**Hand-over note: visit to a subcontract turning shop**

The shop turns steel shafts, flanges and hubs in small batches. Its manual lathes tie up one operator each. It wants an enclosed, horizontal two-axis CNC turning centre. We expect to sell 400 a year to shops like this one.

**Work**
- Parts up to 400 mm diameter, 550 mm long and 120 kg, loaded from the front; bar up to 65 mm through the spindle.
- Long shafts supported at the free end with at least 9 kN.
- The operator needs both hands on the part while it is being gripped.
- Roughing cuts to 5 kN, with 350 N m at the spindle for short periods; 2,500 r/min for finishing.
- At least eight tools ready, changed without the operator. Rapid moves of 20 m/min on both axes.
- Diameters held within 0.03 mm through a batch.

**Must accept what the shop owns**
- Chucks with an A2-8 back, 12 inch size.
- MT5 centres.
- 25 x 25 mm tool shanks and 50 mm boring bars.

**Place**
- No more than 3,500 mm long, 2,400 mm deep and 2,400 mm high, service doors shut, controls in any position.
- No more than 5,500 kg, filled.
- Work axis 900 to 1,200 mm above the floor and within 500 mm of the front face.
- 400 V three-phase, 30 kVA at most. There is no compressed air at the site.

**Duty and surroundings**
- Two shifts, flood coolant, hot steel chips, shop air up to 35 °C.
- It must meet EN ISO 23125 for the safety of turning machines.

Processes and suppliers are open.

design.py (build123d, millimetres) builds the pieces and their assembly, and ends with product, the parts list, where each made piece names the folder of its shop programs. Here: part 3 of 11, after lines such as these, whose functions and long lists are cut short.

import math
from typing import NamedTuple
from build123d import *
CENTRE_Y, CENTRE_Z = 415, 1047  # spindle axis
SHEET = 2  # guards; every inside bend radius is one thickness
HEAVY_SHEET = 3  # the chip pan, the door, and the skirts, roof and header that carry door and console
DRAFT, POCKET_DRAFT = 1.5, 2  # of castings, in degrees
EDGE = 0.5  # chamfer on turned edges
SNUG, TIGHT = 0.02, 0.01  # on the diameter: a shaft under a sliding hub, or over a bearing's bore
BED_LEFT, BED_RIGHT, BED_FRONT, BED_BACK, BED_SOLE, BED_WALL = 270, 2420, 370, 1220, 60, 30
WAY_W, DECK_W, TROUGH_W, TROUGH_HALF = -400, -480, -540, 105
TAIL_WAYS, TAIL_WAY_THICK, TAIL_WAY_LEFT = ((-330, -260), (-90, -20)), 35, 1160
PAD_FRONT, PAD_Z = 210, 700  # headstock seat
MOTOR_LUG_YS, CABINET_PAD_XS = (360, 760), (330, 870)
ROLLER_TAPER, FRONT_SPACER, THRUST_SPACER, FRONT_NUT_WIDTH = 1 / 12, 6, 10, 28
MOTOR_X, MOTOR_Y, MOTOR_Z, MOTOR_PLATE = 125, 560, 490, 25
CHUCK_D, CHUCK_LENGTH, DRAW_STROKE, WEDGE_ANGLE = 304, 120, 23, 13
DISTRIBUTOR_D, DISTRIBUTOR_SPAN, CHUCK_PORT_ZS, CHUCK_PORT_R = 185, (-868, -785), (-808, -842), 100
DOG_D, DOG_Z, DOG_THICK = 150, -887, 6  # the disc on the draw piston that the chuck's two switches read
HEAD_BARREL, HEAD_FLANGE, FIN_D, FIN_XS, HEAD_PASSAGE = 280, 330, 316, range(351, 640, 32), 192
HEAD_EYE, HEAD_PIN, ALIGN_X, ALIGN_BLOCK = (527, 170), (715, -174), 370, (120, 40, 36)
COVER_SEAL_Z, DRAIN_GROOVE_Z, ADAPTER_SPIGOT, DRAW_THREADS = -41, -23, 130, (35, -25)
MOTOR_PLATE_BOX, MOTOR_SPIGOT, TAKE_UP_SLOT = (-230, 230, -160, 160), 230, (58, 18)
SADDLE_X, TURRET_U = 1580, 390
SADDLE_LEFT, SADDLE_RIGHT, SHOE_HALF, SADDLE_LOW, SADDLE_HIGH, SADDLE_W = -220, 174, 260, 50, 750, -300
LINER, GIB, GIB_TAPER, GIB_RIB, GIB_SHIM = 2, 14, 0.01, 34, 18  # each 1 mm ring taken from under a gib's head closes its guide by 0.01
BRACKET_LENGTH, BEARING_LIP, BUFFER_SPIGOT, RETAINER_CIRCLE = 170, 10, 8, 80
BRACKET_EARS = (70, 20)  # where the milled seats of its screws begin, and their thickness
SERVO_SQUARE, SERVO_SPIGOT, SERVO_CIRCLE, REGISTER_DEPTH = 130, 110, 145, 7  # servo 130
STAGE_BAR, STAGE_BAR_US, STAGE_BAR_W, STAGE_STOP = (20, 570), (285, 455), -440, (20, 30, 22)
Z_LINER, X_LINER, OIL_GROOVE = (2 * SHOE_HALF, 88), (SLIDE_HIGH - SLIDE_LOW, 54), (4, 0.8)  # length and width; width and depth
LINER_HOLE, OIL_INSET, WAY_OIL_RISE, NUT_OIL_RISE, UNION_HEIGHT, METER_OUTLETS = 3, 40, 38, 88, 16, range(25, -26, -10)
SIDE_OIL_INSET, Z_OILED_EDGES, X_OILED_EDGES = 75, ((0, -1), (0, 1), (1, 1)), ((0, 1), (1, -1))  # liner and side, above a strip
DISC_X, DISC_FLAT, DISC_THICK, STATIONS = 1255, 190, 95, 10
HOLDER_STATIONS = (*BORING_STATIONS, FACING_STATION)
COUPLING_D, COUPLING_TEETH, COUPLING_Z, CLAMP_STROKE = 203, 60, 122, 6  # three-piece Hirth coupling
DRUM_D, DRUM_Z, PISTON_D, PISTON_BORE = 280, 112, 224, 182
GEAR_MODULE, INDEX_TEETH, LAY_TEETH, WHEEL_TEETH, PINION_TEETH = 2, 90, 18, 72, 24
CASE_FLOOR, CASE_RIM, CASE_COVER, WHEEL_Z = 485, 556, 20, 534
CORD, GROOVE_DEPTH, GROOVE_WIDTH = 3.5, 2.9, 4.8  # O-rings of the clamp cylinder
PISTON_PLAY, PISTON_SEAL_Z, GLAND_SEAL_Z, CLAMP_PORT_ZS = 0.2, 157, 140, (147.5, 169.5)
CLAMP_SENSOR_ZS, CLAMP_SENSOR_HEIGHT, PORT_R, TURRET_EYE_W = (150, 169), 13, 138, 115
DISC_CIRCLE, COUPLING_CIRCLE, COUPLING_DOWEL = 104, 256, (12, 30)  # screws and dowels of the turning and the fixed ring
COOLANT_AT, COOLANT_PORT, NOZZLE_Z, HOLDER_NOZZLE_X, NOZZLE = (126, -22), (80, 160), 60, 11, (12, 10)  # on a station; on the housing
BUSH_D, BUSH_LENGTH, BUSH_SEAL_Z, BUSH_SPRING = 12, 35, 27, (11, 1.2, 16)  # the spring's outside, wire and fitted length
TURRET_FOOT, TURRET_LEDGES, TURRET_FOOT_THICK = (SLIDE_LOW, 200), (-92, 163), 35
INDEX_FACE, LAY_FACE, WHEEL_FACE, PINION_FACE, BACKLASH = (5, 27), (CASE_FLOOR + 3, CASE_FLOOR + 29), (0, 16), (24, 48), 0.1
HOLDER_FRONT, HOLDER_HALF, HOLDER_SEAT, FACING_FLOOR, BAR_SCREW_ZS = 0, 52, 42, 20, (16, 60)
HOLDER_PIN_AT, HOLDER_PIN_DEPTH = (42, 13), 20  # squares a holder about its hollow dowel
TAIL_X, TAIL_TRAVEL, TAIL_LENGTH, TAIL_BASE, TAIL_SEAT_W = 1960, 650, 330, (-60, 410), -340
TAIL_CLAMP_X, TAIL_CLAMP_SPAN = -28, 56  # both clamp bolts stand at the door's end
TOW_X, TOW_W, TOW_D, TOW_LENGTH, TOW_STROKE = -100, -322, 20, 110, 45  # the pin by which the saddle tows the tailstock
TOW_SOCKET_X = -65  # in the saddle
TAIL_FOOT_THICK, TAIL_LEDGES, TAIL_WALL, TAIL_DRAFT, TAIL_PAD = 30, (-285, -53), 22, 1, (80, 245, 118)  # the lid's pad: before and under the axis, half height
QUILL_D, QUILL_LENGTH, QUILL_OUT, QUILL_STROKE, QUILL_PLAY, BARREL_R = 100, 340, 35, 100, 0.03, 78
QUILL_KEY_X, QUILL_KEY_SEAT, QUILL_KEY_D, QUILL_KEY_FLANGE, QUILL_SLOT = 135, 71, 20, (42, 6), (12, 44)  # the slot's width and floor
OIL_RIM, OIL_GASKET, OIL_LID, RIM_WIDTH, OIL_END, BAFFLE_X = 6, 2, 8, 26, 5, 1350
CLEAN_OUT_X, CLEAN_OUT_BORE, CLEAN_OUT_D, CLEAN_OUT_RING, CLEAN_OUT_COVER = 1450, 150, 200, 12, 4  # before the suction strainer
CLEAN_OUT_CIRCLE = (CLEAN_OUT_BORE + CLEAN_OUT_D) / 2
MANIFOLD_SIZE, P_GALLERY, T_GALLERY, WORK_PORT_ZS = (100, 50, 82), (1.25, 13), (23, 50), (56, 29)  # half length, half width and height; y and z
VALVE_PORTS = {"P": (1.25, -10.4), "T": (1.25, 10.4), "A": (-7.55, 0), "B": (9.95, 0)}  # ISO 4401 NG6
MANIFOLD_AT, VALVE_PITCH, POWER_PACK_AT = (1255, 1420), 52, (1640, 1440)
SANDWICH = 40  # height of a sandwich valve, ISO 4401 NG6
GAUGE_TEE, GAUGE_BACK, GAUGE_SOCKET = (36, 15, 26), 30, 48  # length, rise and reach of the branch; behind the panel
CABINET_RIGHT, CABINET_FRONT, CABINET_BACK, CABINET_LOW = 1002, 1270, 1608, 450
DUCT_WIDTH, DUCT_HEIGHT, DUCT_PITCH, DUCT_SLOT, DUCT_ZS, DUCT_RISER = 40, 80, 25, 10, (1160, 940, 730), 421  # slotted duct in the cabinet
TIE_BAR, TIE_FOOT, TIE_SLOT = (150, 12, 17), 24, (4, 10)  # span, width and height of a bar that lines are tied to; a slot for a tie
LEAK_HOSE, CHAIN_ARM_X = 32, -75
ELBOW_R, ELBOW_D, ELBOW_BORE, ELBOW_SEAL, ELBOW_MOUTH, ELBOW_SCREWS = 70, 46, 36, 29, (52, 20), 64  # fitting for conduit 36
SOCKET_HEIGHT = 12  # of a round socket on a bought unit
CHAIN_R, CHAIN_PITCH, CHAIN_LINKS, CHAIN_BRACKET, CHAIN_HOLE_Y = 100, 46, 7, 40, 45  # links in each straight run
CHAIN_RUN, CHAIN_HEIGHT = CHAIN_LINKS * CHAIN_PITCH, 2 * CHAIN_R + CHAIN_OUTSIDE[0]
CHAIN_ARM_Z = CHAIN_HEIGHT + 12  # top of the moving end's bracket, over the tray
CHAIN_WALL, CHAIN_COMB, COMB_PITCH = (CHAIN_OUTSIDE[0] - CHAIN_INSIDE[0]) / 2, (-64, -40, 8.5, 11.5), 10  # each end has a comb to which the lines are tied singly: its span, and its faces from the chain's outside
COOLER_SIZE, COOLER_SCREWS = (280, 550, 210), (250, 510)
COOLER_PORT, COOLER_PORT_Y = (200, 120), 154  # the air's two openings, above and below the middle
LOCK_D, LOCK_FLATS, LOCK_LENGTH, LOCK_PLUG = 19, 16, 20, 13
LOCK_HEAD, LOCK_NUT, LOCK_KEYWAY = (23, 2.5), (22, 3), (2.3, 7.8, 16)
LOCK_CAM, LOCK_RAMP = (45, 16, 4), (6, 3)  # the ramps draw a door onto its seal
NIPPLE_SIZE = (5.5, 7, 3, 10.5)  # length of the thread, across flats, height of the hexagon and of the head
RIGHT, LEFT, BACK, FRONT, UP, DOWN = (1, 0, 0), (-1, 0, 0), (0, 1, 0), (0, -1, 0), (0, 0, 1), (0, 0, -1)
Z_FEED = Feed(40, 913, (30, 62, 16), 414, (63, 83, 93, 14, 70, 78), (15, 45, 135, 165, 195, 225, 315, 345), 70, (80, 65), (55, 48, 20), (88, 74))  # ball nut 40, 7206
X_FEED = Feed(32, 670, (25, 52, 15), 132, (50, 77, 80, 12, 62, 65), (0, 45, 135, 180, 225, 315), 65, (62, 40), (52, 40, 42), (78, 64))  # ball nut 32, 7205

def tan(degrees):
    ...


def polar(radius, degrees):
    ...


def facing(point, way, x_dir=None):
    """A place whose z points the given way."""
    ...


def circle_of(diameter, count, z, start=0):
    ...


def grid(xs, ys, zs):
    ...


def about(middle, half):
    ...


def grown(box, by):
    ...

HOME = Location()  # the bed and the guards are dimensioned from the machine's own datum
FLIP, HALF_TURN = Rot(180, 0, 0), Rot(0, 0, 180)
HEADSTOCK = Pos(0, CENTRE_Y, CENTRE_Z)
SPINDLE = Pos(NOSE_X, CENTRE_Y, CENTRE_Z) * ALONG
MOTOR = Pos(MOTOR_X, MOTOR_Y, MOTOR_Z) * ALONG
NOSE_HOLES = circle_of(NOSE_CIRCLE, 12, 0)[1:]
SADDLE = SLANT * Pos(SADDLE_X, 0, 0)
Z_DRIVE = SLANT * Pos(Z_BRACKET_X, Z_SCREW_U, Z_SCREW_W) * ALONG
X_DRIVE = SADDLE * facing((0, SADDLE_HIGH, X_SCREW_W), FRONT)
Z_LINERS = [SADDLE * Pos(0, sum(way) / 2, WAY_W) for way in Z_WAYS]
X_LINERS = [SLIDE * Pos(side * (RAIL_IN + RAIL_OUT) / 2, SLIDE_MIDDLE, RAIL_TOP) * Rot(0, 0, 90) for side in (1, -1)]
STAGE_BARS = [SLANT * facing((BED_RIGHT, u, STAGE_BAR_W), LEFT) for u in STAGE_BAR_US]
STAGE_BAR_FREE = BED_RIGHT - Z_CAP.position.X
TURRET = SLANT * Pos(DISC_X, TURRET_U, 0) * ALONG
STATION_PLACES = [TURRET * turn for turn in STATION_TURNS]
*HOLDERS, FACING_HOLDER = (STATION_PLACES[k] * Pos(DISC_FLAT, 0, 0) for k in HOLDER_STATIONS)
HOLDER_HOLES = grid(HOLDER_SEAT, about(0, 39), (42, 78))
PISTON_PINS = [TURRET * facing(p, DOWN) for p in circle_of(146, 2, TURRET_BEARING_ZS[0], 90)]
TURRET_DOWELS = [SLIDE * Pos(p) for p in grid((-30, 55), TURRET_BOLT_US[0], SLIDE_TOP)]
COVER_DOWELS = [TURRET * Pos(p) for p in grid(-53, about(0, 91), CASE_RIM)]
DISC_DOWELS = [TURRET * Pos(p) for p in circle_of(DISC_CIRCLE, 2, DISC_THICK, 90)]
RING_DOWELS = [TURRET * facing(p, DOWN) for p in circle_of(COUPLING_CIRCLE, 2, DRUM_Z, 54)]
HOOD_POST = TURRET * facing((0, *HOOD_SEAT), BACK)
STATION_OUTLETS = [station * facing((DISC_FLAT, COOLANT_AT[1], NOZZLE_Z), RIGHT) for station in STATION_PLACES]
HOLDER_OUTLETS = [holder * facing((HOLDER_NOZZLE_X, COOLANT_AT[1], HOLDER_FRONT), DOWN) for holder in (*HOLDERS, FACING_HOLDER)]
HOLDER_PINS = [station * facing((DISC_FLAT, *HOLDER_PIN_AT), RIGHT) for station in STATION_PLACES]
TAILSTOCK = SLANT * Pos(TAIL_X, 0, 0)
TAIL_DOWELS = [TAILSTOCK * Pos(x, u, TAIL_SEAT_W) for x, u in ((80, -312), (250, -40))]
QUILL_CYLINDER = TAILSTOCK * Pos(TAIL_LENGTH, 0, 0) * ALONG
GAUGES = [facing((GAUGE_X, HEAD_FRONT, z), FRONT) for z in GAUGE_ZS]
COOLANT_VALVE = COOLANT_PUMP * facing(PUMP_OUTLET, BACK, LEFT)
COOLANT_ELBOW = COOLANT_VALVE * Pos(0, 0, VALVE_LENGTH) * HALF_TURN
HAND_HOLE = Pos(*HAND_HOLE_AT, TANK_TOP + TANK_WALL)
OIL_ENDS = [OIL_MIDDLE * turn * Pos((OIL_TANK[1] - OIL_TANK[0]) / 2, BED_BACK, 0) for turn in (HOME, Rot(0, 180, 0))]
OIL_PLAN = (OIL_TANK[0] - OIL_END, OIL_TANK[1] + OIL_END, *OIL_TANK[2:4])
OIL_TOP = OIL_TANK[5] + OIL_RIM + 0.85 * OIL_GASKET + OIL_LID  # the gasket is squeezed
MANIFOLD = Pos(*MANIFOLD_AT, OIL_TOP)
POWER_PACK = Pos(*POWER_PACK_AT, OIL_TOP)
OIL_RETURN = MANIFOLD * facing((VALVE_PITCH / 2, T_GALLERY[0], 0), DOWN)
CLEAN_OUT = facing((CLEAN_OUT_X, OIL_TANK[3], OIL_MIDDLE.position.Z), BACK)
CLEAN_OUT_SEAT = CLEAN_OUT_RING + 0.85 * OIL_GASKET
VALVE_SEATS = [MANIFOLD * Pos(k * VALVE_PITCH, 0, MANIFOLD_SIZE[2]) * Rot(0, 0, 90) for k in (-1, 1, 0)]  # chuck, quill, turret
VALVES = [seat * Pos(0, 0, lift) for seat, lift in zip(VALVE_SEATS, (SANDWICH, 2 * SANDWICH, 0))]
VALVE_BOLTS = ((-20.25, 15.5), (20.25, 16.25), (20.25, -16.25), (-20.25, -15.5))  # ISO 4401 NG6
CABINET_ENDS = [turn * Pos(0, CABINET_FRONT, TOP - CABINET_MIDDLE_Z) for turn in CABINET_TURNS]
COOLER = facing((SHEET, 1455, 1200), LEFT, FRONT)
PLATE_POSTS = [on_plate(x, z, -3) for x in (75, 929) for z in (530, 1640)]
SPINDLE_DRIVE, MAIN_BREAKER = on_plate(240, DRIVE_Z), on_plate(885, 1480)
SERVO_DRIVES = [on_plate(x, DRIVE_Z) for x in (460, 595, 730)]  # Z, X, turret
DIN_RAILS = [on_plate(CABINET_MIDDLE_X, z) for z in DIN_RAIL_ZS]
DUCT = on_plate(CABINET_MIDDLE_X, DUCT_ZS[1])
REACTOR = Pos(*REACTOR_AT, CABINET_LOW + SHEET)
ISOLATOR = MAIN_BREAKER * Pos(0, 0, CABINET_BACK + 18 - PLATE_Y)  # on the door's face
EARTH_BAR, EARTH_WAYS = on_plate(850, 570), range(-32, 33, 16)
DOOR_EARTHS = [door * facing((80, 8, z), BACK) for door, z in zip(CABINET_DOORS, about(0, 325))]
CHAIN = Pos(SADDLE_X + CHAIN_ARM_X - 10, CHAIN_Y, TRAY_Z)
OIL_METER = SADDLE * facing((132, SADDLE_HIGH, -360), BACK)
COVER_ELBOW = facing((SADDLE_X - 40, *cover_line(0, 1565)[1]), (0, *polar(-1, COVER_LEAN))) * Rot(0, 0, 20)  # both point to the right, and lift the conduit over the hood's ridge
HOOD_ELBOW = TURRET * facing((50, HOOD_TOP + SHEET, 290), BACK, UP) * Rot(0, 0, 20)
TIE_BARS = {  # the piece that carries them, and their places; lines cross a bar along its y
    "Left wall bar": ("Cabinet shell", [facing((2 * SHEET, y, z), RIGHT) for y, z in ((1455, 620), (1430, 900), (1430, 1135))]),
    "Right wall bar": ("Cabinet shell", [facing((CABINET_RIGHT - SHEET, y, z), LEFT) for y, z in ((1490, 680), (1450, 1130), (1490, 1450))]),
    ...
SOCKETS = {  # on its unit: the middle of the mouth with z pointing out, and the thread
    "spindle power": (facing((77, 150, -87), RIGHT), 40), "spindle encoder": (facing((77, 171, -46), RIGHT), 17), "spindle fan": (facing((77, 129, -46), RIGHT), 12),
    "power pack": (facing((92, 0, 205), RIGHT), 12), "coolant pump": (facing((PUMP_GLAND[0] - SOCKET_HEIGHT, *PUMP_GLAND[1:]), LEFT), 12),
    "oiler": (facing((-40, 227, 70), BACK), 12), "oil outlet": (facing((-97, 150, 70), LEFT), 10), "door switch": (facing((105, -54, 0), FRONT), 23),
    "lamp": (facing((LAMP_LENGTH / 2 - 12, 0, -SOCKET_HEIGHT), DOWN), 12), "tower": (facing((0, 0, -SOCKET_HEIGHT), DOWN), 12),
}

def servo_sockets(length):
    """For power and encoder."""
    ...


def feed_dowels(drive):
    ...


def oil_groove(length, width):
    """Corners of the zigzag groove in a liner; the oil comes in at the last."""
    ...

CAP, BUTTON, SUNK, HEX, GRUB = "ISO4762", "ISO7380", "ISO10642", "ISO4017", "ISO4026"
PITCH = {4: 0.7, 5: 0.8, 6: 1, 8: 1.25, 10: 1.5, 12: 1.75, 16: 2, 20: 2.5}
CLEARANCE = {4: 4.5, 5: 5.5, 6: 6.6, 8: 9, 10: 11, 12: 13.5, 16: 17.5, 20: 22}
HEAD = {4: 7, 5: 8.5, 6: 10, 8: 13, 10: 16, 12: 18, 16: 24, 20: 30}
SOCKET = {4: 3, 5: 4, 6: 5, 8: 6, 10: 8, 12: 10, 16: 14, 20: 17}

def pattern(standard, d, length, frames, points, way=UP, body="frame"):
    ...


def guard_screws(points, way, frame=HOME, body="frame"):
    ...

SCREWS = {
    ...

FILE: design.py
    "Hand hole screw": pattern(BUTTON, 6, 12, HAND_HOLE, circle_of(CLEAN_OUT_CIRCLE, 8, CLEAN_OUT_COVER)),
    "Oil tank screw": pattern(CAP, 8, 25, OIL_ENDS, grid(34, 5, about(0, 85)), BACK),
    "Oil lid screw": pattern(BUTTON, 6, 16, HOME, grid(range(1190, 1800, 190), grown(OIL_PLAN, -RIM_WIDTH / 2)[2:], OIL_TOP) + grid(grown(OIL_PLAN, -RIM_WIDTH / 2)[:2], (1345, 1495), OIL_TOP)),
    "Clean-out screw": pattern(BUTTON, 6, 16, CLEAN_OUT, circle_of(CLEAN_OUT_CIRCLE, 8, CLEAN_OUT_SEAT + CLEAN_OUT_COVER)),
    "Power pack screw": pattern(CAP, 8, 25, POWER_PACK, grid(about(0, 62.5), about(0, 100), 12)),
    "Manifold screw": pattern(CAP, 10, 90, MANIFOLD, grid(about(0, 88), about(0, 39), MANIFOLD_SIZE[2])),
    "Valve stack screw": pattern(CAP, 5, 90, VALVES[0], [(*p, 40) for p in VALVE_BOLTS]),
    "Quill valve screw": pattern(CAP, 5, 130, VALVES[1], [(*p, 40) for p in VALVE_BOLTS]),
    "Valve screw": pattern(CAP, 5, 50, VALVES[2], [(*p, 40) for p in VALVE_BOLTS]),
    "Cabinet bolt": pattern(CAP, 12, 40, HOME, grid(CABINET_PAD_XS, CABINET_FRONT + SHEET, (520, 690, 860)), BACK),
    "Plate screw": pattern(CAP, 8, 16, PLATE_POSTS, [(0, 0, 3)]),
    "Spindle drive screw": pattern(BUTTON, 6, 12, SPINDLE_DRIVE, grid(about(0, 115), about(0, 191.5), 4)),
    "Servo drive screw": pattern(BUTTON, 5, 10, SERVO_DRIVES, [(-47, 123, 4), (47, -123, 4)]),
    "Main breaker screw": pattern(CAP, 5, 30, MAIN_BREAKER, grid(0, about(0, 45), 20)),

    "DIN rail screw": pattern(BUTTON, 5, 8, DIN_RAILS, grid(about(0, 385), 0, 1)),
    "Duct screw": pattern(BUTTON, 5, 8, DUCT, grid(about(0, 385), [z - DUCT_ZS[1] for z in DUCT_ZS], 2)),
    "Reactor screw": pattern(BUTTON, 6, 16, REACTOR, grid(about(0, 70), about(0, 55), 4)),
    "Mullion screw": guard_screws(grid(about(0, 22), CABINET_BACK - CABINET_FRONT - 18, 0), UP, CABINET_ENDS),
    "Earth screw": pattern(CAP, 8, 16, HOME, [(800, BED_BACK, 330)], BACK),
    "Earth bar screw": guard_screws(grid(about(0, 52), 0, 4), UP, EARTH_BAR),
    "Isolator screw": pattern(BUTTON, 5, 10, ISOLATOR, grid(about(0, 26), about(0, 26), 5), UP, "cabinet door 2"),
    "Door earth screw 1": pattern(BUTTON, 6, 16, DOOR_EARTHS[0], [(0, 0, 0)], UP, "cabinet door 1"),
    "Door earth screw 2": pattern(BUTTON, 6, 16, DOOR_EARTHS[1], [(0, 0, 0)], UP, "cabinet door 2"),
    "Bed end bar screw": guard_screws(grid(about(0, (TIE_BAR[0] + TIE_FOOT) / 2 + 1), 0, SHEET), UP, TIE_BARS["Bed end bar"][1]),
    "Bed back bar screw": guard_screws(grid(about(0, (TIE_BAR[0] + TIE_FOOT) / 2 + 1), 0, SHEET), UP, TIE_BARS["Bed back bar"][1]),
    "Cover elbow screw": guard_screws(grid(0, about(0, ELBOW_SCREWS / 2), -SHEET), DOWN, COVER_ELBOW, "saddle"),
    "Hood elbow screw": guard_screws(grid(0, about(0, ELBOW_SCREWS / 2), -SHEET), DOWN, HOOD_ELBOW, "cross slide"),
    "Chain screw": pattern(SUNK, 6, 16, CHAIN, grid(-CHAIN_BRACKET / 2, about(0, CHAIN_HOLE_Y), CHAIN_WALL)),  # flush under the lines
    "Chain end screw": pattern(BUTTON, 6, 12, CHAIN, grid(-CHAIN_BRACKET / 2, about(0, CHAIN_HOLE_Y), CHAIN_ARM_Z + 3), UP, "saddle"),
    "Chain arm screw": pattern(BUTTON, 6, 16, SADDLE, grid(CHAIN_ARM_X - 30, SADDLE_HIGH + 3, (-384, -352)), BACK, "saddle"),
    "Oil meter screw": pattern(CAP, 5, 30, OIL_METER, grid(about(0, 34), 0, 20), UP, "saddle"),
    "Cooler screw": pattern(BUTTON, 6, 12, COOLER, grid(about(0, COOLER_SCREWS[0] / 2), about(0, COOLER_SCREWS[1] / 2), -SHEET), DOWN),
}
CLINCHED = {  # screws in sheet that are loaded or often undone: the sheet, and its far face under the head
    "Roof lid screw": ("Roof", 5), "Door switch screw": ("Roof", 45), "Rear panel screw": ("Rear guard", 4), "Motor hood screw": ("Left side", 4),
    "Head front screw": ("Head cover", 4), "Head side screw": ("Head end", 4), "End panel screw": ("End face", 4), "Door key screw": ("Door right end", 5),
    "Bar cover screw": ("Cylinder hood", CLEAN_OUT_COVER + SHEET),
}
CLINCH_HOLE, CLINCH_NUTS = 6.4, [(sheet, place * Pos(0, 0, -depth) * FLIP) for name, (sheet, depth) in CLINCHED.items() for place in SCREWS[name].places]
SMALL_NUT = (6, 10, 5.2)
SMALL_NUTS = [earth * Pos(0, 0, -SHEET - k * SMALL_NUT[2]) * FLIP for earth in DOOR_EARTHS for k in (0, 1)]  # the strap's ring goes between the two
SMALL_NUTS += [place * Pos(0, 0, -grip - SHEET) * FLIP for name, grip in (("Reactor screw", 4), ("Chain screw", CHAIN_WALL)) for place in SCREWS[name].places]


def sized(*size):
    return [name for name, screw in SCREWS.items() if screw[:3] == size]


KINDS = {  # what shares one line of the parts list
    "Panel screw": sized(BUTTON, 5, 10), "Short panel screw": sized(BUTTON, 5, 8), "Guard screw": sized(BUTTON, 6, 12),
    "Set screw": sized(GRUB, 8, 10), "Lid screw": sized(BUTTON, 6, 16), "Fitting screw": sized(CAP, 8, 16), "Turret cover screw": sized(BUTTON, 8, 12),
    "Flange screw": sized(CAP, 8, 25), "Cylinder screw": sized(CAP, 10, 35), "Retainer screw": sized(CAP, 6, 20), "Way wiper screw": sized(BUTTON, 5, 16),
    "Motor bracket screw": sized(CAP, 12, 40), "Setting screw": sized(HEX, 12, 80), "Heavy screw": sized(CAP, 16, 55),
    "Long way screw": sized(CAP, 12, 110), "Tie screw": sized(CAP, 10, 90), "Clamping screw": sized(CAP, 8, 30),
    "Long lid screw": sized(CAP, 6, 45), "Device screw": sized(CAP, 5, 30), "Long device screw": sized(CAP, 5, 50), "Screw cover screw": sized(SUNK, 6, 16),
    **{f"Feed {name}": [f"{axis} {name}" for axis in "ZX"] for name in ("gib shim", "oil union")},
    "Short dowel": ["Z bracket dowel", "X bracket dowel", "Gear cover dowel", "Holder pin"], "Long dowel": ["Turret dowel", "Tailstock dowel"], "Ring nut": ["Turret lock nut", "Centre nut"],
    "Cam lock": ["Hatch lock", "Cabinet lock"], "Lock cam": ["Hatch cam", "Cabinet cam"], "Cam lock nut": ["Hatch lock nut", "Cabinet lock nut"],
    "Rail plug": ["Rail plug", "Saddle plug"], "Grease nipple": ["Turret nipple", "Way nipple", "Quill nipple"], "Hose union": ["Coolant union", "Quill union", "Gauge union", "Manifold union"],
    "Clinch nut": [f"{name} nut" for name in CLINCHED], "Small nut": ["Earth nut", "Reactor nut", "Chain nut"],
    "Tie bar": list(TIE_BARS), "Conduit elbow": ["Cover elbow", "Hood elbow"], "Grommet": ["Grommet", "Hood grommet"],
    "Coupling dowel": ["Piston pin", "Disc dowel", "Ring dowel"], "Guard lug": ["Belt guard lug", "Hood lug"], "Keeper shim": ["Z keeper shim", "X keeper shim"],
    "Spacer sleeve": ["Hood sleeve", "Tailstock stop"], "Round cover": ["Bar cover", "Hand hole cover", "Clean out cover"], "Cover and gland seal": ["Front cover seal", "Inner gland seal"],
    "Hatch lug": ["Hatch lug", "Hatch keeper"],
}


# ---------------------------------------------------------------- dowel holes, ports and passages
class Drilling(NamedTuple):
    """Like holes; each place is the middle of a mouth, with z pointing out of the metal."""

    d: float
    depth: float
    places: list
    mouth: tuple = ()  # diameter and depth of a reamed seat, or diameter, depth and pitch of a thread
    spot: float = 0  # diameter of a spot face
    point: int = 140  # of the drill
    clear: float = 5  # how far above the mouth the spot face is cut


M6_NIPPLE, M8_FINE, M10_FINE, EYE_M16, EYE_M20 = (6, 8, 1), (8, 9, 1), (10, 10, 1), (16, 28, 2), (20, 32, 2.5)
G_QUARTER, G_HALF, G_THREE_QUARTERS, G_ONE = (13.16, 13, 1.337), (20.96, 12, 1.814), (26.44, 15, 1.814), (33.25, 18, 2.309)
BANJO, DRAIN_ELBOW, LEAK_ELBOW = (19, 14, 32, 7), (24, 20, 42, 11), (38, 30, 52, 24)  # across flats, rise, reach and bore


def dowel_seats(d, depth, places):
    return Drilling(d - 0.2, depth + 2, places, (d - SNUG, depth))


def dowel_holes(d, depth, places, gap=0):
    """Where the piece that goes over those dowels is reamed."""
    return Drilling(d - 0.2, depth, [place * Pos(0, 0, gap) * FLIP for place in places], (d + SNUG, depth))


def feed_drillings(axis, drive, feed, liners, liner, edges):
    (x, y), (_, under, end), middle = oil_groove(*liner)[-1], feed.lug, feed.nut_z + feed.housing / 2
    sides = [liners[k] * Pos(liner[0] / 2, side * (liner[1] + 1) / 2, 0) for k, side in edges]
    return {
        f"{axis} bracket dowel seat": dowel_seats(8, 12, feed_dowels(drive)),
        f"{axis} bracket dowel hole": dowel_holes(8, BRACKET_EARS[1], feed_dowels(drive)),
        f"{axis} tap relief": Drilling(8, BEARING_LIP + 2 * feed.bearing[2] - 15, [drive * Pos(p) for p in circle_of(RETAINER_CIRCLE, 4, 0)]),
        f"{axis} way oil port": Drilling(5, OIL_INSET + 3, [place * facing((liner[0] / 2, y, WAY_OIL_RISE), RIGHT) for place in liners], M8_FINE),
        f"{axis} way oil hole": Drilling(4, WAY_OIL_RISE - LINER, [place * facing((x, y, LINER), DOWN) for place in liners]),
        f"{axis} side oil port": Drilling(6, SIDE_OIL_INSET + 3, [place * facing((0, 0, WAY_OIL_RISE), RIGHT) for place in sides], M8_FINE),
        f"{axis} side oil hole": Drilling(4, WAY_OIL_RISE - LINER, [place * facing((-SIDE_OIL_INSET, 0, LINER), DOWN) for place in sides]),
        f"{axis} nut oil port": Drilling(6, end + feed.housing / 2 + 3, [drive * facing((0, NUT_OIL_RISE, feed.nut_z - end), DOWN)], M8_FINE),
        f"{axis} nut oil hole": Drilling(10, under + NUT_OIL_RISE + 3, [drive * facing((0, -under, middle), FRONT)]),  # the nut shuts its lower end
    }


def manifold_drillings():
    """P and T run the block's length; A and B of each valve come out at the front."""
    (length, width, height), seats = MANIFOLD_SIZE, [seat.position.X - MANIFOLD_AT[0] for seat in VALVE_SEATS]
    levels = {"P": P_GALLERY[1], "T": T_GALLERY[1], **dict(zip("AB", WORK_PORT_ZS))}
    return {
        "Gallery": Drilling(11.8, length + 1, [MANIFOLD * facing((side * length, *centre), (side, 0, 0)) for side in (1, -1) for centre in (P_GALLERY, T_GALLERY)], G_QUARTER),
        "Pressure port": Drilling(9, width - P_GALLERY[0], [MANIFOLD * facing((x, width, P_GALLERY[1]), BACK) for x in (VALVE_PITCH, -VALVE_PITCH / 2)], G_QUARTER),  # pump, switch
        "Return link": Drilling(6, width - VALVE_PORTS["T"][0], [MANIFOLD * facing((x - VALVE_PORTS["T"][1], width, T_GALLERY[1]), BACK) for x in seats], G_QUARTER),
        "Return port": Drilling(10, T_GALLERY[1], [OIL_RETURN], G_QUARTER),
        **{f"{port} port": Drilling(6, width + VALVE_PORTS[port][0], [MANIFOLD * facing((x, -width, levels[port]), FRONT) for x in seats], G_QUARTER) for port in "AB"},
        **{f"{port} riser": Drilling(7.5, height - levels[port] + (-3 if port == "P" else 4), [seat * Pos(*at_seat) for seat in VALVE_SEATS]) for port, at_seat in VALVE_PORTS.items()},
    }


DRILLINGS = {
    "Headstock pin seat": Drilling(19.5, 27, [Pos(HEAD_PIN[0], CENTRE_Y + HEAD_PIN[1], PAD_Z)], (20 - SNUG, 25), point=118),
    "Headstock pin hole": Drilling(19.5, 29, [Pos(HEAD_PIN[0], CENTRE_Y + HEAD_PIN[1], PAD_Z) * FLIP], (20 + SNUG, 27), point=118),
    "Headstock eye": Drilling(17.5, 38, [HEADSTOCK * Pos(HEAD_EYE[0], 0, HEAD_EYE[1])], EYE_M20),
    "Cover drain": Drilling(4, 32, [SPINDLE * facing((0, -HEAD_BARREL / 2, DRAIN_GROOVE_Z), FRONT)]),
    "Nose hole": Drilling(14, 28, [SPINDLE * Pos(p) for p in NOSE_HOLES], (16, 25, 2)),
    "Motor plate eye": Drilling(10.2, 26, [MOTOR * facing((0, MOTOR_PLATE_BOX[3], MOTOR_PLATE / 2), BACK)], (12, 22, 1.75)),
    "Chuck port": Drilling(8, 34, [SPINDLE * facing((0, CHUCK_PORT_R, z), BACK) for z in CHUCK_PORT_ZS], G_QUARTER),
    "Leak oil port": Drilling(24, 34, [SPINDLE * facing((0, -CHUCK_PORT_R, sum(CHUCK_PORT_ZS) / 2), FRONT)], G_ONE, point=170),
    "Collector drain": Drilling(14, 24, [SPINDLE * facing((0, -CHUCK_PORT_R, DOG_Z - DRAW_STROKE / 2), FRONT, LEFT)], G_HALF),
    **feed_drillings("Z", Z_DRIVE, Z_FEED, Z_LINERS, Z_LINER, Z_OILED_EDGES),
    **feed_drillings("X", X_DRIVE, X_FEED, X_LINERS, X_LINER, X_OILED_EDGES),
    "Saddle eye": Drilling(14, 33, [SADDLE * Pos(x, 400, SADDLE_W) for x in about(0, 100)], EYE_M16),
    "Tow socket": Drilling(TOW_D + 0.5, 20, [SADDLE * facing((TOW_SOCKET_X, SADDLE_LOW, TOW_W), FRONT)], point=118),
    "Turret dowel seat": dowel_seats(10, 15, TURRET_DOWELS),
    "Turret dowel hole": dowel_holes(10, TURRET_FOOT_THICK, TURRET_DOWELS),
    "Cover dowel seat": dowel_seats(8, 12, COVER_DOWELS),
    "Cover dowel hole": dowel_holes(8, CASE_COVER, COVER_DOWELS),
    "Disc dowel seat": dowel_seats(COUPLING_DOWEL[0], COUPLING_DOWEL[1] / 2, DISC_DOWELS),
    "Disc dowel hole": dowel_holes(COUPLING_DOWEL[0], COUPLING_Z - 4 - DISC_THICK, DISC_DOWELS),
    "Ring dowel seat": dowel_seats(COUPLING_DOWEL[0], COUPLING_DOWEL[1] / 2 + 1, RING_DOWELS),
    "Ring dowel hole": dowel_holes(COUPLING_DOWEL[0], DRUM_Z - DISC_THICK - 2, RING_DOWELS),
    "Stage bar seat": Drilling(19.5, 25, [bar * Pos(0, 0, STAGE_BAR_FREE) * FLIP for bar in STAGE_BARS], (STAGE_BAR[0] + SNUG, 23), point=118),
    "Piston pin seat": dowel_seats(12, 19, PISTON_PINS),
    "Turret eye": Drilling(14, 32, [TURRET * facing((0, TURRET_EYE_W, SADDLE_X - DISC_X), BACK)], EYE_M16),
    "Hood post seat": Drilling(10.2, 26, [HOOD_POST], (12, 22, 1.75), 26),
    "Clamp port": Drilling(4, PORT_R - PISTON_D / 2 + 1, [TURRET * facing((PORT_R, 0, z), RIGHT) for z in CLAMP_PORT_ZS], M10_FINE, 18),
    "Clamp sensor": Drilling(7, PORT_R - PISTON_D / 2 + 1, [TURRET * facing((0, PORT_R, z), BACK) for z in CLAMP_SENSOR_ZS], (8, 16, 1), 16),
    "Grease port": Drilling(5, CASE_COVER, [TURRET * Pos(70, 62, CASE_RIM + CASE_COVER)], M6_NIPPLE),
    "Coolant port": Drilling(6, COOLANT_PORT[0] + COOLANT_AT[1], [TURRET * facing((-COOLANT_AT[0], *COOLANT_PORT), BACK)], G_QUARTER, 23),
    "Coolant bush seat": Drilling(7, COOLANT_PORT[1] - DRUM_Z + 4, [STATION_PLACES[0] * facing((*COOLANT_AT, DRUM_Z), DOWN)], (BUSH_D, DISC_THICK + BUSH_LENGTH + BUSH_SPRING[2] - DRUM_Z)),
    "Coolant bush hole": Drilling(BUSH_D + 0.5, DRUM_Z - DISC_THICK - 2, [STATION_PLACES[0] * facing((*COOLANT_AT, DISC_THICK + 2), DOWN)]),
    "Station inlet": Drilling(5, DISC_THICK - NOZZLE_Z, [station * Pos(*COOLANT_AT, DISC_THICK) for station in STATION_PLACES]),
    "Holder thread": Drilling(10.2, 25, [station * facing((DISC_FLAT, *p[1:]), RIGHT) for station in STATION_PLACES for p in HOLDER_HOLES], (12, 21, 1.75)),
    "Station outlet": Drilling(7, DISC_FLAT - COOLANT_AT[0] + 4, STATION_OUTLETS, NOZZLE, point=118),
    "Holder inlet": Drilling(7, HOLDER_NOZZLE_X + 3, [HOLDERS[0] * facing((0, COOLANT_AT[1], NOZZLE_Z), LEFT)], (NOZZLE[0] + SNUG, 6)),
    "Holder outlet": Drilling(8, NOZZLE_Z - HOLDER_FRONT - 1, HOLDER_OUTLETS[:1], NOZZLE),
    "Holder pin seat": dowel_seats(8, HOLDER_PIN_DEPTH, HOLDER_PINS)._replace(point=118),
    "Holder pin hole": Drilling(7.8, 15, [HOLDER_PINS[HOLDER_STATIONS[0]] * FLIP], (8 + SNUG, 13)),
    "Tailstock dowel seat": dowel_seats(10, 20, TAIL_DOWELS),
    "Tailstock dowel hole": dowel_holes(10, TAIL_FOOT_THICK, TAIL_DOWELS),
    "Way grease port": Drilling(5, TAIL_SEAT_W - WAY_W, [TAILSTOCK * Pos(TAIL_CLAMP_X, sum(way) / 2, TAIL_SEAT_W) for way in TAIL_WAYS], M6_NIPPLE),
    "Quill grease port": Drilling(5, 28, [TAILSTOCK * Pos(QUILL_KEY_X / 2, 0, BARREL_R - 3)], M6_NIPPLE, 14),
    "Quill vent": Drilling(5, 34, [TAILSTOCK * facing((TAIL_LENGTH - 12, -BARREL_R - 5, 0), FRONT)], spot=10, clear=10),  # slopes down from the room behind the quill
    "Quill port": Drilling(6, 27, [QUILL_CYLINDER * facing((0, 55, z), BACK) for z in (31, 66 + QUILL_STROKE)], G_QUARTER),
    **manifold_drillings(),
    "Reduced port": Drilling(5, 41, [seat * facing((-40, -8, SANDWICH / 2), LEFT) for seat in VALVE_SEATS[:2]], G_QUARTER),
    "Pump outlet": Drilling(14, 26, [COOLANT_VALVE], G_HALF),
    "Valve outlet": Drilling(13, 18, [COOLANT_ELBOW], G_HALF),
    "Gauge port": Drilling(3, 22, [gauge * Pos(0, 0, -GAUGE_SOCKET) * FLIP for gauge in GAUGES], G_QUARTER),
}
OIL_PORTS = {axis: [place for use in ("way", "nut", "side") for place in DRILLINGS[f"{axis} {use} oil port"].places] for axis in "ZX"}


def mouths(*names):
    return [place for name in names for place in DRILLINGS[name].places]


PUMP_PORT, SWITCH_PORT = mouths("Pressure port")
GAUGE_TEES = [port * Rot(0, 0, 180 * k) for k, port in enumerate(mouths("Reduced port"))]  # their branches point away from the middle valve
SWITCH_PORTS = [SWITCH_PORT, *[tee * Pos(0, 0, GAUGE_TEE[0]) for tee in GAUGE_TEES]]  # pump, chuck, quill
WORK_PORTS = [port for pair in zip(mouths("A port"), mouths("B port")) for port in pair]


# ---------------------------------------------------------------- features
CUT = Mode.SUBTRACT
SECTION = {"x": Plane.YZ, "y": Plane.XZ, "z": Plane.XY}  # a section across x is drawn in (y, z), across y in (x, z)
DIRECTION = {"x": Vector(RIGHT), "y": Vector(BACK), "z": Vector(UP)}


def section_at(axis, at):
    return Plane(DIRECTION[axis] * at, SECTION[axis].x_dir, SECTION[axis].z_dir)


def corners(a0, a1, b0, b1, radius=0):
    return [(a, b, radius) if radius else (a, b) for a, b in ((a0, b0), (a1, b0), (a1, b1), (a0, b1))]


def outline(plane, points):
    """A closed sketch; a third number rounds that corner."""
    with BuildSketch(plane) as sketch:
        Polygon(*[p[:2] for p in points], align=None)
        for p in points:
            if len(p) > 2:
                fillet(sketch.vertices().sort_by_distance((p[0], p[1], 0))[0], p[2])
    return sketch.sketch


def prism(axis, start, end, points, mode=Mode.ADD):
    """An outline extruded along an axis."""
    return extrude(outline(section_at(axis, start), points), end - start, dir=DIRECTION[axis], mode=mode)


def block(x0, x1, y0, y1, z0, z1, mode=Mode.ADD):
    with Locations(((x0 + x1) / 2, (y0 + y1) / 2, (z0 + z1) / 2)):
        Box(abs(x1 - x0), abs(y1 - y0), abs(z1 - z0), mode=mode)


def boss(axis, start, end, diameter, *centres, mode=Mode.ADD):
    """Cylinders along an axis."""
    plane = section_at(axis, (start + end) / 2)
    with Locations(*[plane.location * Pos(c[0], c[1]) for c in centres or [(0, 0)]]):
        Cylinder(diameter / 2, abs(end - start), mode=mode)


def bore(axis, start, end, diameter, *centres):
    boss(axis, start, end, diameter, *centres, mode=CUT)


def tapered(axis, start, end, points, radius=0, angle=POCKET_DRAFT, mode=Mode.ADD):
    """A cast lug or pocket that narrows from start to end, where its edges are rounded."""
    way = DIRECTION[axis] * math.copysign(1, end - start)
    face = outline(section_at(axis, start), points).face()
    with BuildPart(mode=Mode.PRIVATE) as form:
        extrude(face if face.normal_at().dot(way) > 0 else -face, abs(end - start), taper=angle)
        if radius:
            fillet(form.faces().sort_by(Axis((0, 0, 0), way))[-1].edges(), radius)
    add(form.part, mode=mode)


def cored(axis, start, end, points, radius):
    """The room that a core leaves, rounded at both ends."""
    with BuildPart(mode=Mode.PRIVATE) as room:
        prism(axis, start, end, points)
        fillet(room.faces().filter_by(SECTION[axis]).edges(), radius)
    add(room.part)


def chamfered(points, size):
    """An outline with its square outside corners broken."""
    spots = [Vector(p[:2]) for p in points]
    sense = math.copysign(1, sum(spots[k - 1].cross(spots[k]).Z for k in range(len(spots))))
    broken = []
    for k, spot in enumerate(spots):
        before, after = (spot - spots[k - 1]), (spots[(k + 1) % len(spots)] - spot)
        square = sense * before.normalized().cross(after.normalized()).Z > 0.999
        if square and spot.X and len(points[k]) == 2 and min(before.length, after.length) > 2 * size:
            broken += [tuple(spot - before.normalized() * size)[:2], tuple(spot + after.normalized() * size)[:2]]
        else:
            broken.append(points[k])
    return broken


def turned(*points, edge=0, mode=Mode.ADD):
    """A profile of (diameter, z) revolved about z."""
    half = [(p[0] / 2, *p[1:]) for p in points]
    return revolve(outline(Plane.XZ, chamfered(half, edge) if edge else half), Axis.Z, mode=mode)


def stepped(inside, start, *steps, edge=0, mode=Mode.ADD):
    """A shaft or ring along z; each step is (diameter, z at its end)."""
    points, z = [(inside, start)], start
    for diameter, end in steps:
        points += [(diameter, z), (diameter, end)]
        z = end
    turned(*points, (inside, z), edge=edge, mode=mode)


def hexagon(flats, start, end, centre=(0, 0), mode=Mode.ADD):
    points = [polar(flats / math.sqrt(3), 60 * k) for k in range(6)]
    prism("z", start, end, [(centre[0] + x, centre[1] + y) for x, y in points], mode)


def wrap_line(r1, r2, distance):
    """The closed line round two circles, the first at the origin and the second along x."""
    angle = math.degrees(math.acos((r1 - r2) / distance))
    (x1, y1), (x2, y2) = polar(r1, angle), polar(r2, angle)
    with BuildLine() as line:
        Line((distance + x2, y2), (x1, y1))
        ThreePointArc((x1, y1), (-r1, 0), (x1, -y1))
        Line((x1, -y1), (distance + x2, -y2))
        ThreePointArc((distance + x2, -y2), (distance + r2, 0), (distance + x2, y2))
    return Wire(line.edges())


def wrapped(start, end, r1, r2, distance, mode=Mode.ADD):
    extrude(Pos(0, 0, start) * Face(wrap_line(r1, r2, distance)), end - start, dir=UP, mode=mode)


def beside(a, b, c, first, second):
    """Where lines meet that lie first to the left of a-b and second to the left of b-c."""
    p, q = (Vector(b) - Vector(a)).normalized(), (Vector(c) - Vector(b)).normalized()
    point = Vector(b) + (q * first - p * second) / p.cross(q).Z
    return point.X, point.Y


def bent_section(path, t):
    """The section of a sheet that lies to the left of a path, with its bend radii."""
    near, far = [], []
    for k, point in enumerate(path):
        before, after = Vector(point) - Vector(path[max(k - 1, 0)]), Vector(path[min(k + 1, len(path) - 1)]) - Vector(point)
        if 0 < k < len(path) - 1:
            left = before.cross(after).Z > 0
            near.append((*point, 2 * t if left else t))
            far.append((*beside(path[k - 1], point, path[k + 1], t, t), t if left else 2 * t))
        else:
            way = (before + after).normalized()
            near.append(point)
            far.append((point[0] - way.Y * t, point[1] + way.X * t))
    return near + far[::-1]


def folded(axis, start, end, path, t=SHEET):
    """A sheet whose bends all run along one axis."""
    prism(axis, start, end, bent_section(path, t))


def panel(axis, at, side, points, flanges, t=SHEET):
    """A sheet with its outer face at `at`, and square flanges toward `side`. The points run anticlockwise;
    flanges maps an edge's number to its height, or to (height, relief at its start, relief at its end)."""
    plane, inward, count = section_at(axis, at), DIRECTION[axis] * side, len(points)
    setback = [2 * t * (k in flanges) for k in range(count)]
    flat = [beside(points[k - 1], points[k], points[(k + 1) % count], setback[k - 1], setback[k]) for k in range(count)]
    prism(axis, at, at + side * t, flat)
    for k, flange in flanges.items():
        height, first, last = flange if isinstance(flange, tuple) else (flange, 0, 0)
        a, b = (plane.from_local_coords(p) for p in (flat[k], flat[(k + 1) % count]))
        along = (b - a).normalized()
        out = along.cross(plane.z_dir)
        with BuildSketch(Plane(a + along * first, out, out.cross(inward))) as leg:
            with Locations((0, 2 * t)):
                Circle(2 * t)
                Circle(t, mode=CUT)
            Rectangle(2 * t, 2 * t, align=Align.MIN, mode=Mode.INTERSECT)
            with Locations((t, 2 * t)):
                Rectangle(t, height - 2 * t, align=Align.MIN)
        extrude(leg.sketch, (b - a).length - first - last, dir=along)


def hole_shapes(places, frame, *profile):
    """One hole of that (diameter, z) profile at each place, in a piece that is placed at frame."""
    points = [(0, 0, profile[0][1]), *[(d / 2, 0, z) for d, z in profile], (0, 0, profile[-1][1])]
    hole = Solid.revolve(Face(Wire.make_polygon(list(dict.fromkeys(points)))), 360, Axis.Z)
    return [frame.inverse() * place * hole for place in places]


def bored(place, d, depth, frame=HOME, lead=1):
    """A seat with a lead-in; the place is the middle of its mouth, with z pointing out of the metal."""
    add(hole_shapes([place], frame, (d, -depth), (d, -lead), (d + 2 * lead, 0)), mode=CUT)


def drillings(*names, frame=HOME):
    for hole in map(DRILLINGS.get, names):
        profile = [(0, -hole.depth - hole.d / 2 / tan(hole.point / 2)), (hole.d, -hole.depth)]
        d, depth, *pitch = hole.mouth or (hole.d, 0)
        if pitch and d - pitch[0] > hole.d + 0.5:  # the tap drill ends two pitches under the thread
            core, floor = d - pitch[0], depth + 2 * pitch[0]
            profile += [(hole.d, -floor - (core - hole.d) / 2 * tan(20)), (core, -floor)]
        profile += [(profile[-1][0], -depth), (d, -depth), (d, 0)]
        if hole.spot:
            profile += [(hole.spot, 0), (hole.spot, hole.clear)]
        add(hole_shapes(hole.places, frame, *profile), mode=CUT)


def drilled(*names, frame=HOME, counterbore=0):
    """Clearance holes for screw patterns."""
    holes = []
    for screw in map(SCREWS.get, names):
        clear, recess = CLEARANCE[screw.d], HEAD[screw.d] + (2 if screw.d > 6 else 1)
        if screw.standard == SUNK:
            mouth = [(clear, clear / 2 - 1.12 * screw.d), (2.24 * screw.d, 0)]
        else:
            mouth = [(clear, 0), (recess, 0), (recess, counterbore)] if counterbore else [(clear, 0)]
        holes += hole_shapes(screw.places, frame, (clear, -screw.length), *mouth)
    add(holes, mode=CUT)


def tapped(*names, frame=HOME, beyond=None, above=0):
    """Threads at their major diameter, three pitches past the screw's tip unless told how far."""
    holes = []
    for screw in map(SCREWS.get, names):
        holes += hole_shapes(screw.places, frame, (screw.d, -screw.length - (beyond or 3 * PITCH[screw.d])), (screw.d, above))
    add(holes, mode=CUT)


def clinch_holes(sheet):
    add(hole_shapes([place for name, place in CLINCH_NUTS if name == sheet], HOME, (CLINCH_HOLE, -HEAVY_SHEET), (CLINCH_HOLE, 0)), mode=CUT)


def socket_bosses(*names):
    for place, d in map(SOCKETS.get, names):
        with Locations(place):
            boss("z", -SOCKET_HEIGHT, 0, d)


def tie_slots(places, bridge, t=SHEET, frame=HOME):
    """A slot on each side of a bridge, for a cable tie; a place's y runs along the lines, and its z points at them."""
    for place in places:
        for x in about(0, (bridge + TIE_SLOT[0]) / 2):
            extrude(outline(Plane(frame.inverse() * place), corners(*about(x, TIE_SLOT[0] / 2), *about(0, TIE_SLOT[1] / 2), 1.5)), -t, mode=CUT)

def gear_teeth(teeth, start, end, phase=0):
    """A spur gear of 20 degrees pressure angle; phase in pitches."""
    pitch_r = GEAR_MODULE * teeth / 2
    base, root, tip = pitch_r * math.cos(math.radians(20)), pitch_r - 1.25 * GEAR_MODULE, pitch_r + GEAR_MODULE

    def half(r):
        pressure = math.acos(min(base / r, 1))
        return math.degrees(math.pi / 2 / teeth - BACKLASH / 2 / pitch_r + tan(20) - math.radians(20) - math.tan(pressure) + pressure)

    radii, edges = (max(base, root), pitch_r, tip), []
    for k in range(teeth):
        middle = 360 * (k + phase) / teeth
        for side in (-1, 1):
            edges.append(Edge.make_three_point_arc(*[polar(r, middle + side * half(r)) for r in radii]))
            if base > root:
                edges.append(Edge.make_line(*[polar(r, middle + side * half(r)) for r in (root, base)]))
        edges.append(Edge.make_three_point_arc(*[polar(tip, middle + side * half(tip)) for side in (-1, 0, 1)]))
        edges.append(Edge.make_line(polar(root, middle + half(root)), polar(root, middle + 360 / teeth - half(root))))
    extrude(Pos(0, 0, start) * Face(Wire(edges)), end - start, dir=UP)


def tooth_root(r):
    """Depth of a Hirth gap under the pitch plane, at that radius."""
    return r * tan(90 / COUPLING_TEETH) / tan(30)


def face_teeth(inside, outside, side, phase=0):
    """The 60 degree gaps of a coupling ring, open toward side."""
    ends = []
    for r in (inside / 2 - 1, outside / 2 + 1):
        half = (tooth_root(r) + 2.5) * tan(30)
        ends.append(outline(section_at("x", r), [(0, COUPLING_Z - side * tooth_root(r)), (half, COUPLING_Z + side * 2.5), (-half, COUPLING_Z + side * 2.5)]))
    gap = loft(ends, ruled=True, mode=Mode.PRIVATE)
    with PolarLocations(0, COUPLING_TEETH, 360 * phase / COUPLING_TEETH):
        add(gap, mode=CUT)


def keyway(width, top, start, end):
    block(*about(0, width / 2), 0, top, start, end, CUT)


def seal_groove(face, side, z):
    """For an O-ring that bears on that diameter from the outside (1) or inside (-1)."""
    start, end = about(z, GROOVE_WIDTH / 2)
    stepped(face, start, (face + side * 2 * GROOVE_DEPTH, end), mode=CUT)


def keyseat(width, floor, top, start, end, mode=CUT):
    """A round-ended key or its seat, on the +y side of a shaft along z."""
    with BuildSketch(section_at("y", floor)) as slot:
        with Locations((0, (start + end) / 2)):
            SlotOverall(end - start, width, rotation=90)
    extrude(slot.sketch, top - floor, dir=BACK, mode=mode)


def slots(axis, start, end, length, width, centres, rotation=0):
    with BuildSketch(section_at(axis, start)) as sketch:
        with Locations(*centres):
            SlotOverall(length, width, rotation=rotation)
    extrude(sketch.sketch, end - start, dir=DIRECTION[axis], mode=CUT)


# ---------------------------------------------------------------- standard parts
def make_screw(standard, d, length):
    with BuildPart() as screw:
        shank = [(0, -length), (d - 1.2, -length), (d, 0.6 - length)]
        if standard == CAP:
            turned(*shank, (d, 0), (HEAD[d], 0), (HEAD[d], 0.9 * d), (HEAD[d] - 0.2 * d, d), (0, d))
            hexagon(SOCKET[d], 0.45 * d, d, mode=CUT)
        elif standard == BUTTON:
            turned(*shank, (d, 0), (1.75 * d, 0), (1.75 * d, 0.1 * d), (1.35 * d, 0.42 * d, 0.6 * d), (0.75 * d, 0.55 * d), (0, 0.55 * d))
            hexagon(0.6 * d, 0.15 * d, d, mode=CUT)
        elif standard == SUNK:
            turned(*shank, (d, -0.62 * d), (2.24 * d, 0), (0, 0))
            hexagon(0.6 * d, -0.44 * d, 0, mode=CUT)
        else:
            turned(*shank, (d, 0), (0, 0))
            if standard == HEX:
                hexagon(HEAD[d], 0, 0.625 * d)
            else:
                hexagon(d / 2, -0.65 * d, 0, mode=CUT)
    return screw.part


def make_ring(inside, outside, width):
    """A spacer, washer or plain pin."""
    with BuildPart() as ring:
        stepped(inside, 0, (outside, width))
    return ring.part


def make_dowel(d, length):
    with BuildPart() as dowel:
        stepped(0, 0, (d, length), edge=0.8)
    return dowel.part


def make_pull_dowel():
    """ISO 8735: its M6 thread draws it out of a blind seat."""
    with BuildPart() as dowel:
        add(make_dowel(10, 50))
        bored(Pos(0, 0, 50), 6, 10, lead=EDGE)
    return dowel.part


def make_nut(d, flats, height):
    with BuildPart() as nut:
        hexagon(flats, 0, height)
        bore("z", 0, height, d)
    return nut.part


def make_clinch_nut():
    with BuildPart() as nut:
        stepped(5, -0.9, (CLINCH_HOLE, 0), (8.7, 2))
    return nut.part


def make_lock_nut(d, outside, width):
    with BuildPart() as nut:
        stepped(d, 0, (outside - 6, 1), (outside, width))
        with PolarLocations(outside / 2, 4):
            Box(outside / 12, outside / 10, 2 * width, mode=CUT)  # spanner slots
    return nut.part


def make_key(width, height, length):
    with BuildPart() as key:
        keyseat(width, 0, height, 0, length, Mode.ADD)
    return key.part


def make_square_key(width, height, length):
    with BuildPart() as key:
        block(*about(0, width / 2), 0, height, 0, length)
    return key.part


def make_union(port, flats, height, passage):
    """A straight fitting for a tube or hose, seated at z = 0."""
    d, depth, _ = port
    with BuildPart() as union:
        stepped(0, 2 - depth, (d, 0), (flats - 1, height), edge=EDGE)
        hexagon(flats, 0, 0.3 * height)
        hexagon(flats, 0.5 * height, 0.9 * height)
        bore("z", -depth, height, passage)
    return union.part


def make_elbow(port, flats, rise, reach, passage):
    """A fitting seated at z = 0 whose hose leaves along x."""
    d, depth, _ = port
    with BuildPart() as elbow:
        stepped(0, 2 - depth, (d, 0), (flats - 1, rise + flats / 2), edge=EDGE)
        hexagon(flats, 0, 0.3 * rise)
        boss("x", 0, reach, passage + 8, (0, rise))
        bore("z", -depth, rise + passage / 2 + 1, passage + 1)
        bore("x", 0, reach, passage, (0, rise))
    return elbow.part


def make_banjo_union():
    """Its eye stands still while the hollow bolt is screwed in; its hose leaves along x."""
    (d, depth, _), (flats, rise, reach, passage) = G_QUARTER, BANJO
    with BuildPart() as union:
        stepped(0, 2 - depth, (d, 0), (24, 2 * rise - 4), edge=EDGE)
        hexagon(flats, 2 * rise - 4, 2 * rise + 3)
        boss("x", 0, reach, passage + 8, (0, rise))
        bore("z", -depth, rise + passage / 2 + 1, passage + 1)
        bore("x", 0, reach, passage, (0, rise))
    return union.part


def make_grease_nipple():
    d, (length, flats, collar, top) = M6_NIPPLE[0], NIPPLE_SIZE
    head = [(d, collar), (4.9, 4.4), (4.9, 5.8), (6.5, 6.8), (6.5, 7.9), (3.2, top), (0, top)]  # DIN 71412
    with BuildPart() as nipple:
        turned((0, -length), (d - 1.2, -length), (d, 0.6 - length), *head)
        with BuildSketch():
            RegularPolygon(flats / 2, 6, major_radius=False, rotation=30)
        extrude(amount=collar)
        bore("z", top - 0.5, top, 2)
        with Locations((0, 0, top - 0.9)):
            Sphere(0.9)  # the ball that closes it
        bore("z", -length, collar, 2.5)
    return nipple.part


def make_ball_outer_ring(inside, outside, width):
    mean, ball = (inside + outside) / 2, 0.31 * (outside - inside)
    with BuildPart() as ring:
        turned((mean + 0.4 * ball, 0), (outside, 0), (outside, width), (mean + 0.94 * ball, width), (mean + 0.94 * ball, width / 2), (mean + 0.4 * ball, width / 2))
        with Locations((0, 0, width / 2)):
            Torus(mean / 2, ball / 2 + 0.05, mode=CUT)
    return ring.part


def make_ball_inner_ring(inside, outside, width):
    mean, ball = (inside + outside) / 2, 0.31 * (outside - inside)
    with BuildPart() as ring:
        stepped(inside, 0, (mean - 0.6 * ball, width))
        with Locations((0, 0, width / 2)):
            Torus(mean / 2, ball / 2)
    return ring.part


def make_roller_outer_ring(inside, outside, width):
    return make_ring((inside + 3 * outside) / 4 + 0.1, outside, width)


def roller_taper(bearing, z, over=0):
    """Both ends of a roller bearing's 1:12 bore as (diameter, z)."""
    inside, _, width = bearing
    return (inside + over, z), (inside + over + width * ROLLER_TAPER, z + width)


def make_roller_inner_ring(inside, outside, width):
    mean, roller = (inside + outside) / 2, (outside - inside) / 4
    with BuildPart() as ring:
        stepped(inside, 0, (mean - 0.5 * roller, width))
        turned((0, 0), *roller_taper((inside, outside, width), 0), (0, width), mode=CUT)
        for row, z in enumerate(about(width / 2, width / 5)):
            boss("z", *about(z, roller / 2), roller, *circle_of(mean, 24, 0, 7.5 * row))
    return ring.part


def make_servo_case(length, shaft):
    with BuildPart() as case:
        block(*about(0, SERVO_SQUARE / 2), *about(0, SERVO_SQUARE / 2), 27 - length, 0)
        chamfer(case.edges().filter_by(Axis.Z), 8)
        prism("z", -length, 27 - length, corners(-45, 45, -45, 45, 10))  # encoder cover
        with PolarLocations(SERVO_CIRCLE / 2 + 6, 4, 45):
            block(-15, 15, -30, 30, -length, -12, CUT)  # room for the screws
        bore("z", -12, 0, 9, *circle_of(SERVO_CIRCLE, 4, 0, 45))
        boss("z", 0, 6, SERVO_SPIGOT)
        for place, d in zip(servo_sockets(length), (23, 17)):  # power M23, encoder M17
            with Locations(place):
                boss("z", -24, -12, 28)
                boss("z", -12, 0, d)
        bore("z", -0.8 * length, 6, shaft + 0.2)
        bore("z", -0.6 * length - 0.1, -24.9, 71)
    return case.part


def make_servo_shaft(length, shaft, out, keyed=False):
    with BuildPart() as rotor:
        stepped(0, -0.75 * length, (shaft, -0.6 * length), (70, -25), (shaft, out))
        if keyed:
            keyseat(8, 0, shaft / 2 + 3, 22, out - 3, Mode.ADD)
    return rotor.part


def make_cabinet_cooler():
    width, height, depth = COOLER_SIZE
    face = (*about(0, width / 2), *about(0, height / 2))
    with BuildPart() as cooler:
        block(*face, 0, depth)
        fillet(cooler.edges().filter_by(Axis.Y).group_by(Axis.Z)[-1], 12)
        block(*grown(face, -25), 25, depth - 25, CUT)
        with GridLocations(1, 2 * COOLER_PORT_Y, 1, 2):
            Box(COOLER_PORT[0] - 10, COOLER_PORT[1] - 10, 60, mode=CUT)
            with GridLocations(1, 16, 1, 10):
                block(*about(0, width / 2 - 35), -4, 4, depth - 8, depth, CUT)  # louvres
        block(-35, 35, -15, 15, depth - 1, depth, CUT)  # display
        tapped("Cooler screw", frame=COOLER, beyond=2)
    return cooler.part


def make_cam_lock_barrel():
    head, height = LOCK_HEAD
    with BuildPart() as barrel:
        boss("z", -LOCK_LENGTH, 0, LOCK_D)
        Box(LOCK_D, LOCK_FLATS, 2 * LOCK_LENGTH, mode=Mode.INTERSECT)
        boss("z", 0, height, head)
        chamfer(barrel.edges().group_by(Axis.Z)[-1], 1)
        bore("z", -LOCK_LENGTH, height, LOCK_PLUG + 0.1)
    return barrel.part


def make_lock_cam():
    (length, width, thick), (run, rise), (slit, blade, deep) = LOCK_CAM, LOCK_RAMP, LOCK_KEYWAY
    root, half, top = -LOCK_LENGTH - 0.2, width / 2, LOCK_HEAD[1]
    back = root - thick
    with BuildPart() as plug:
        stepped(0, back, (width + 2, root), (LOCK_PLUG, top))
        block(*about(0, slit / 2), *about(0, blade / 2), top - deep, top, CUT)  # keyway
        prism("x", 0, length, [(-half, back), (half, back), (half, root - rise), (half - run, root), (run - half, root), (-half, root - rise)])
        hexagon(8, back - 3, back)  # the cam's screw
    return plug.part


def make_cam_lock_nut():
    flats, height = LOCK_NUT
    with BuildPart() as nut:
        hexagon(flats, -SHEET - height, -SHEET)
        bore("z", -SHEET - height, -SHEET, LOCK_D + 0.1)
    return nut.part


def chain_loop(height, width):
    """A band of that section along the drag chain's middle line."""
    middle = CHAIN_HEIGHT / 2
    with BuildPart() as band:
        for r, mode in ((CHAIN_R + height / 2, Mode.ADD), (CHAIN_R - height / 2, CUT)):
            block(-CHAIN_BRACKET, CHAIN_RUN, *about(0, width / 2), *about(middle, r), mode)
            boss("y", *about(0, width / 2), 2 * r, (CHAIN_RUN, middle), mode=mode)
    return band.part
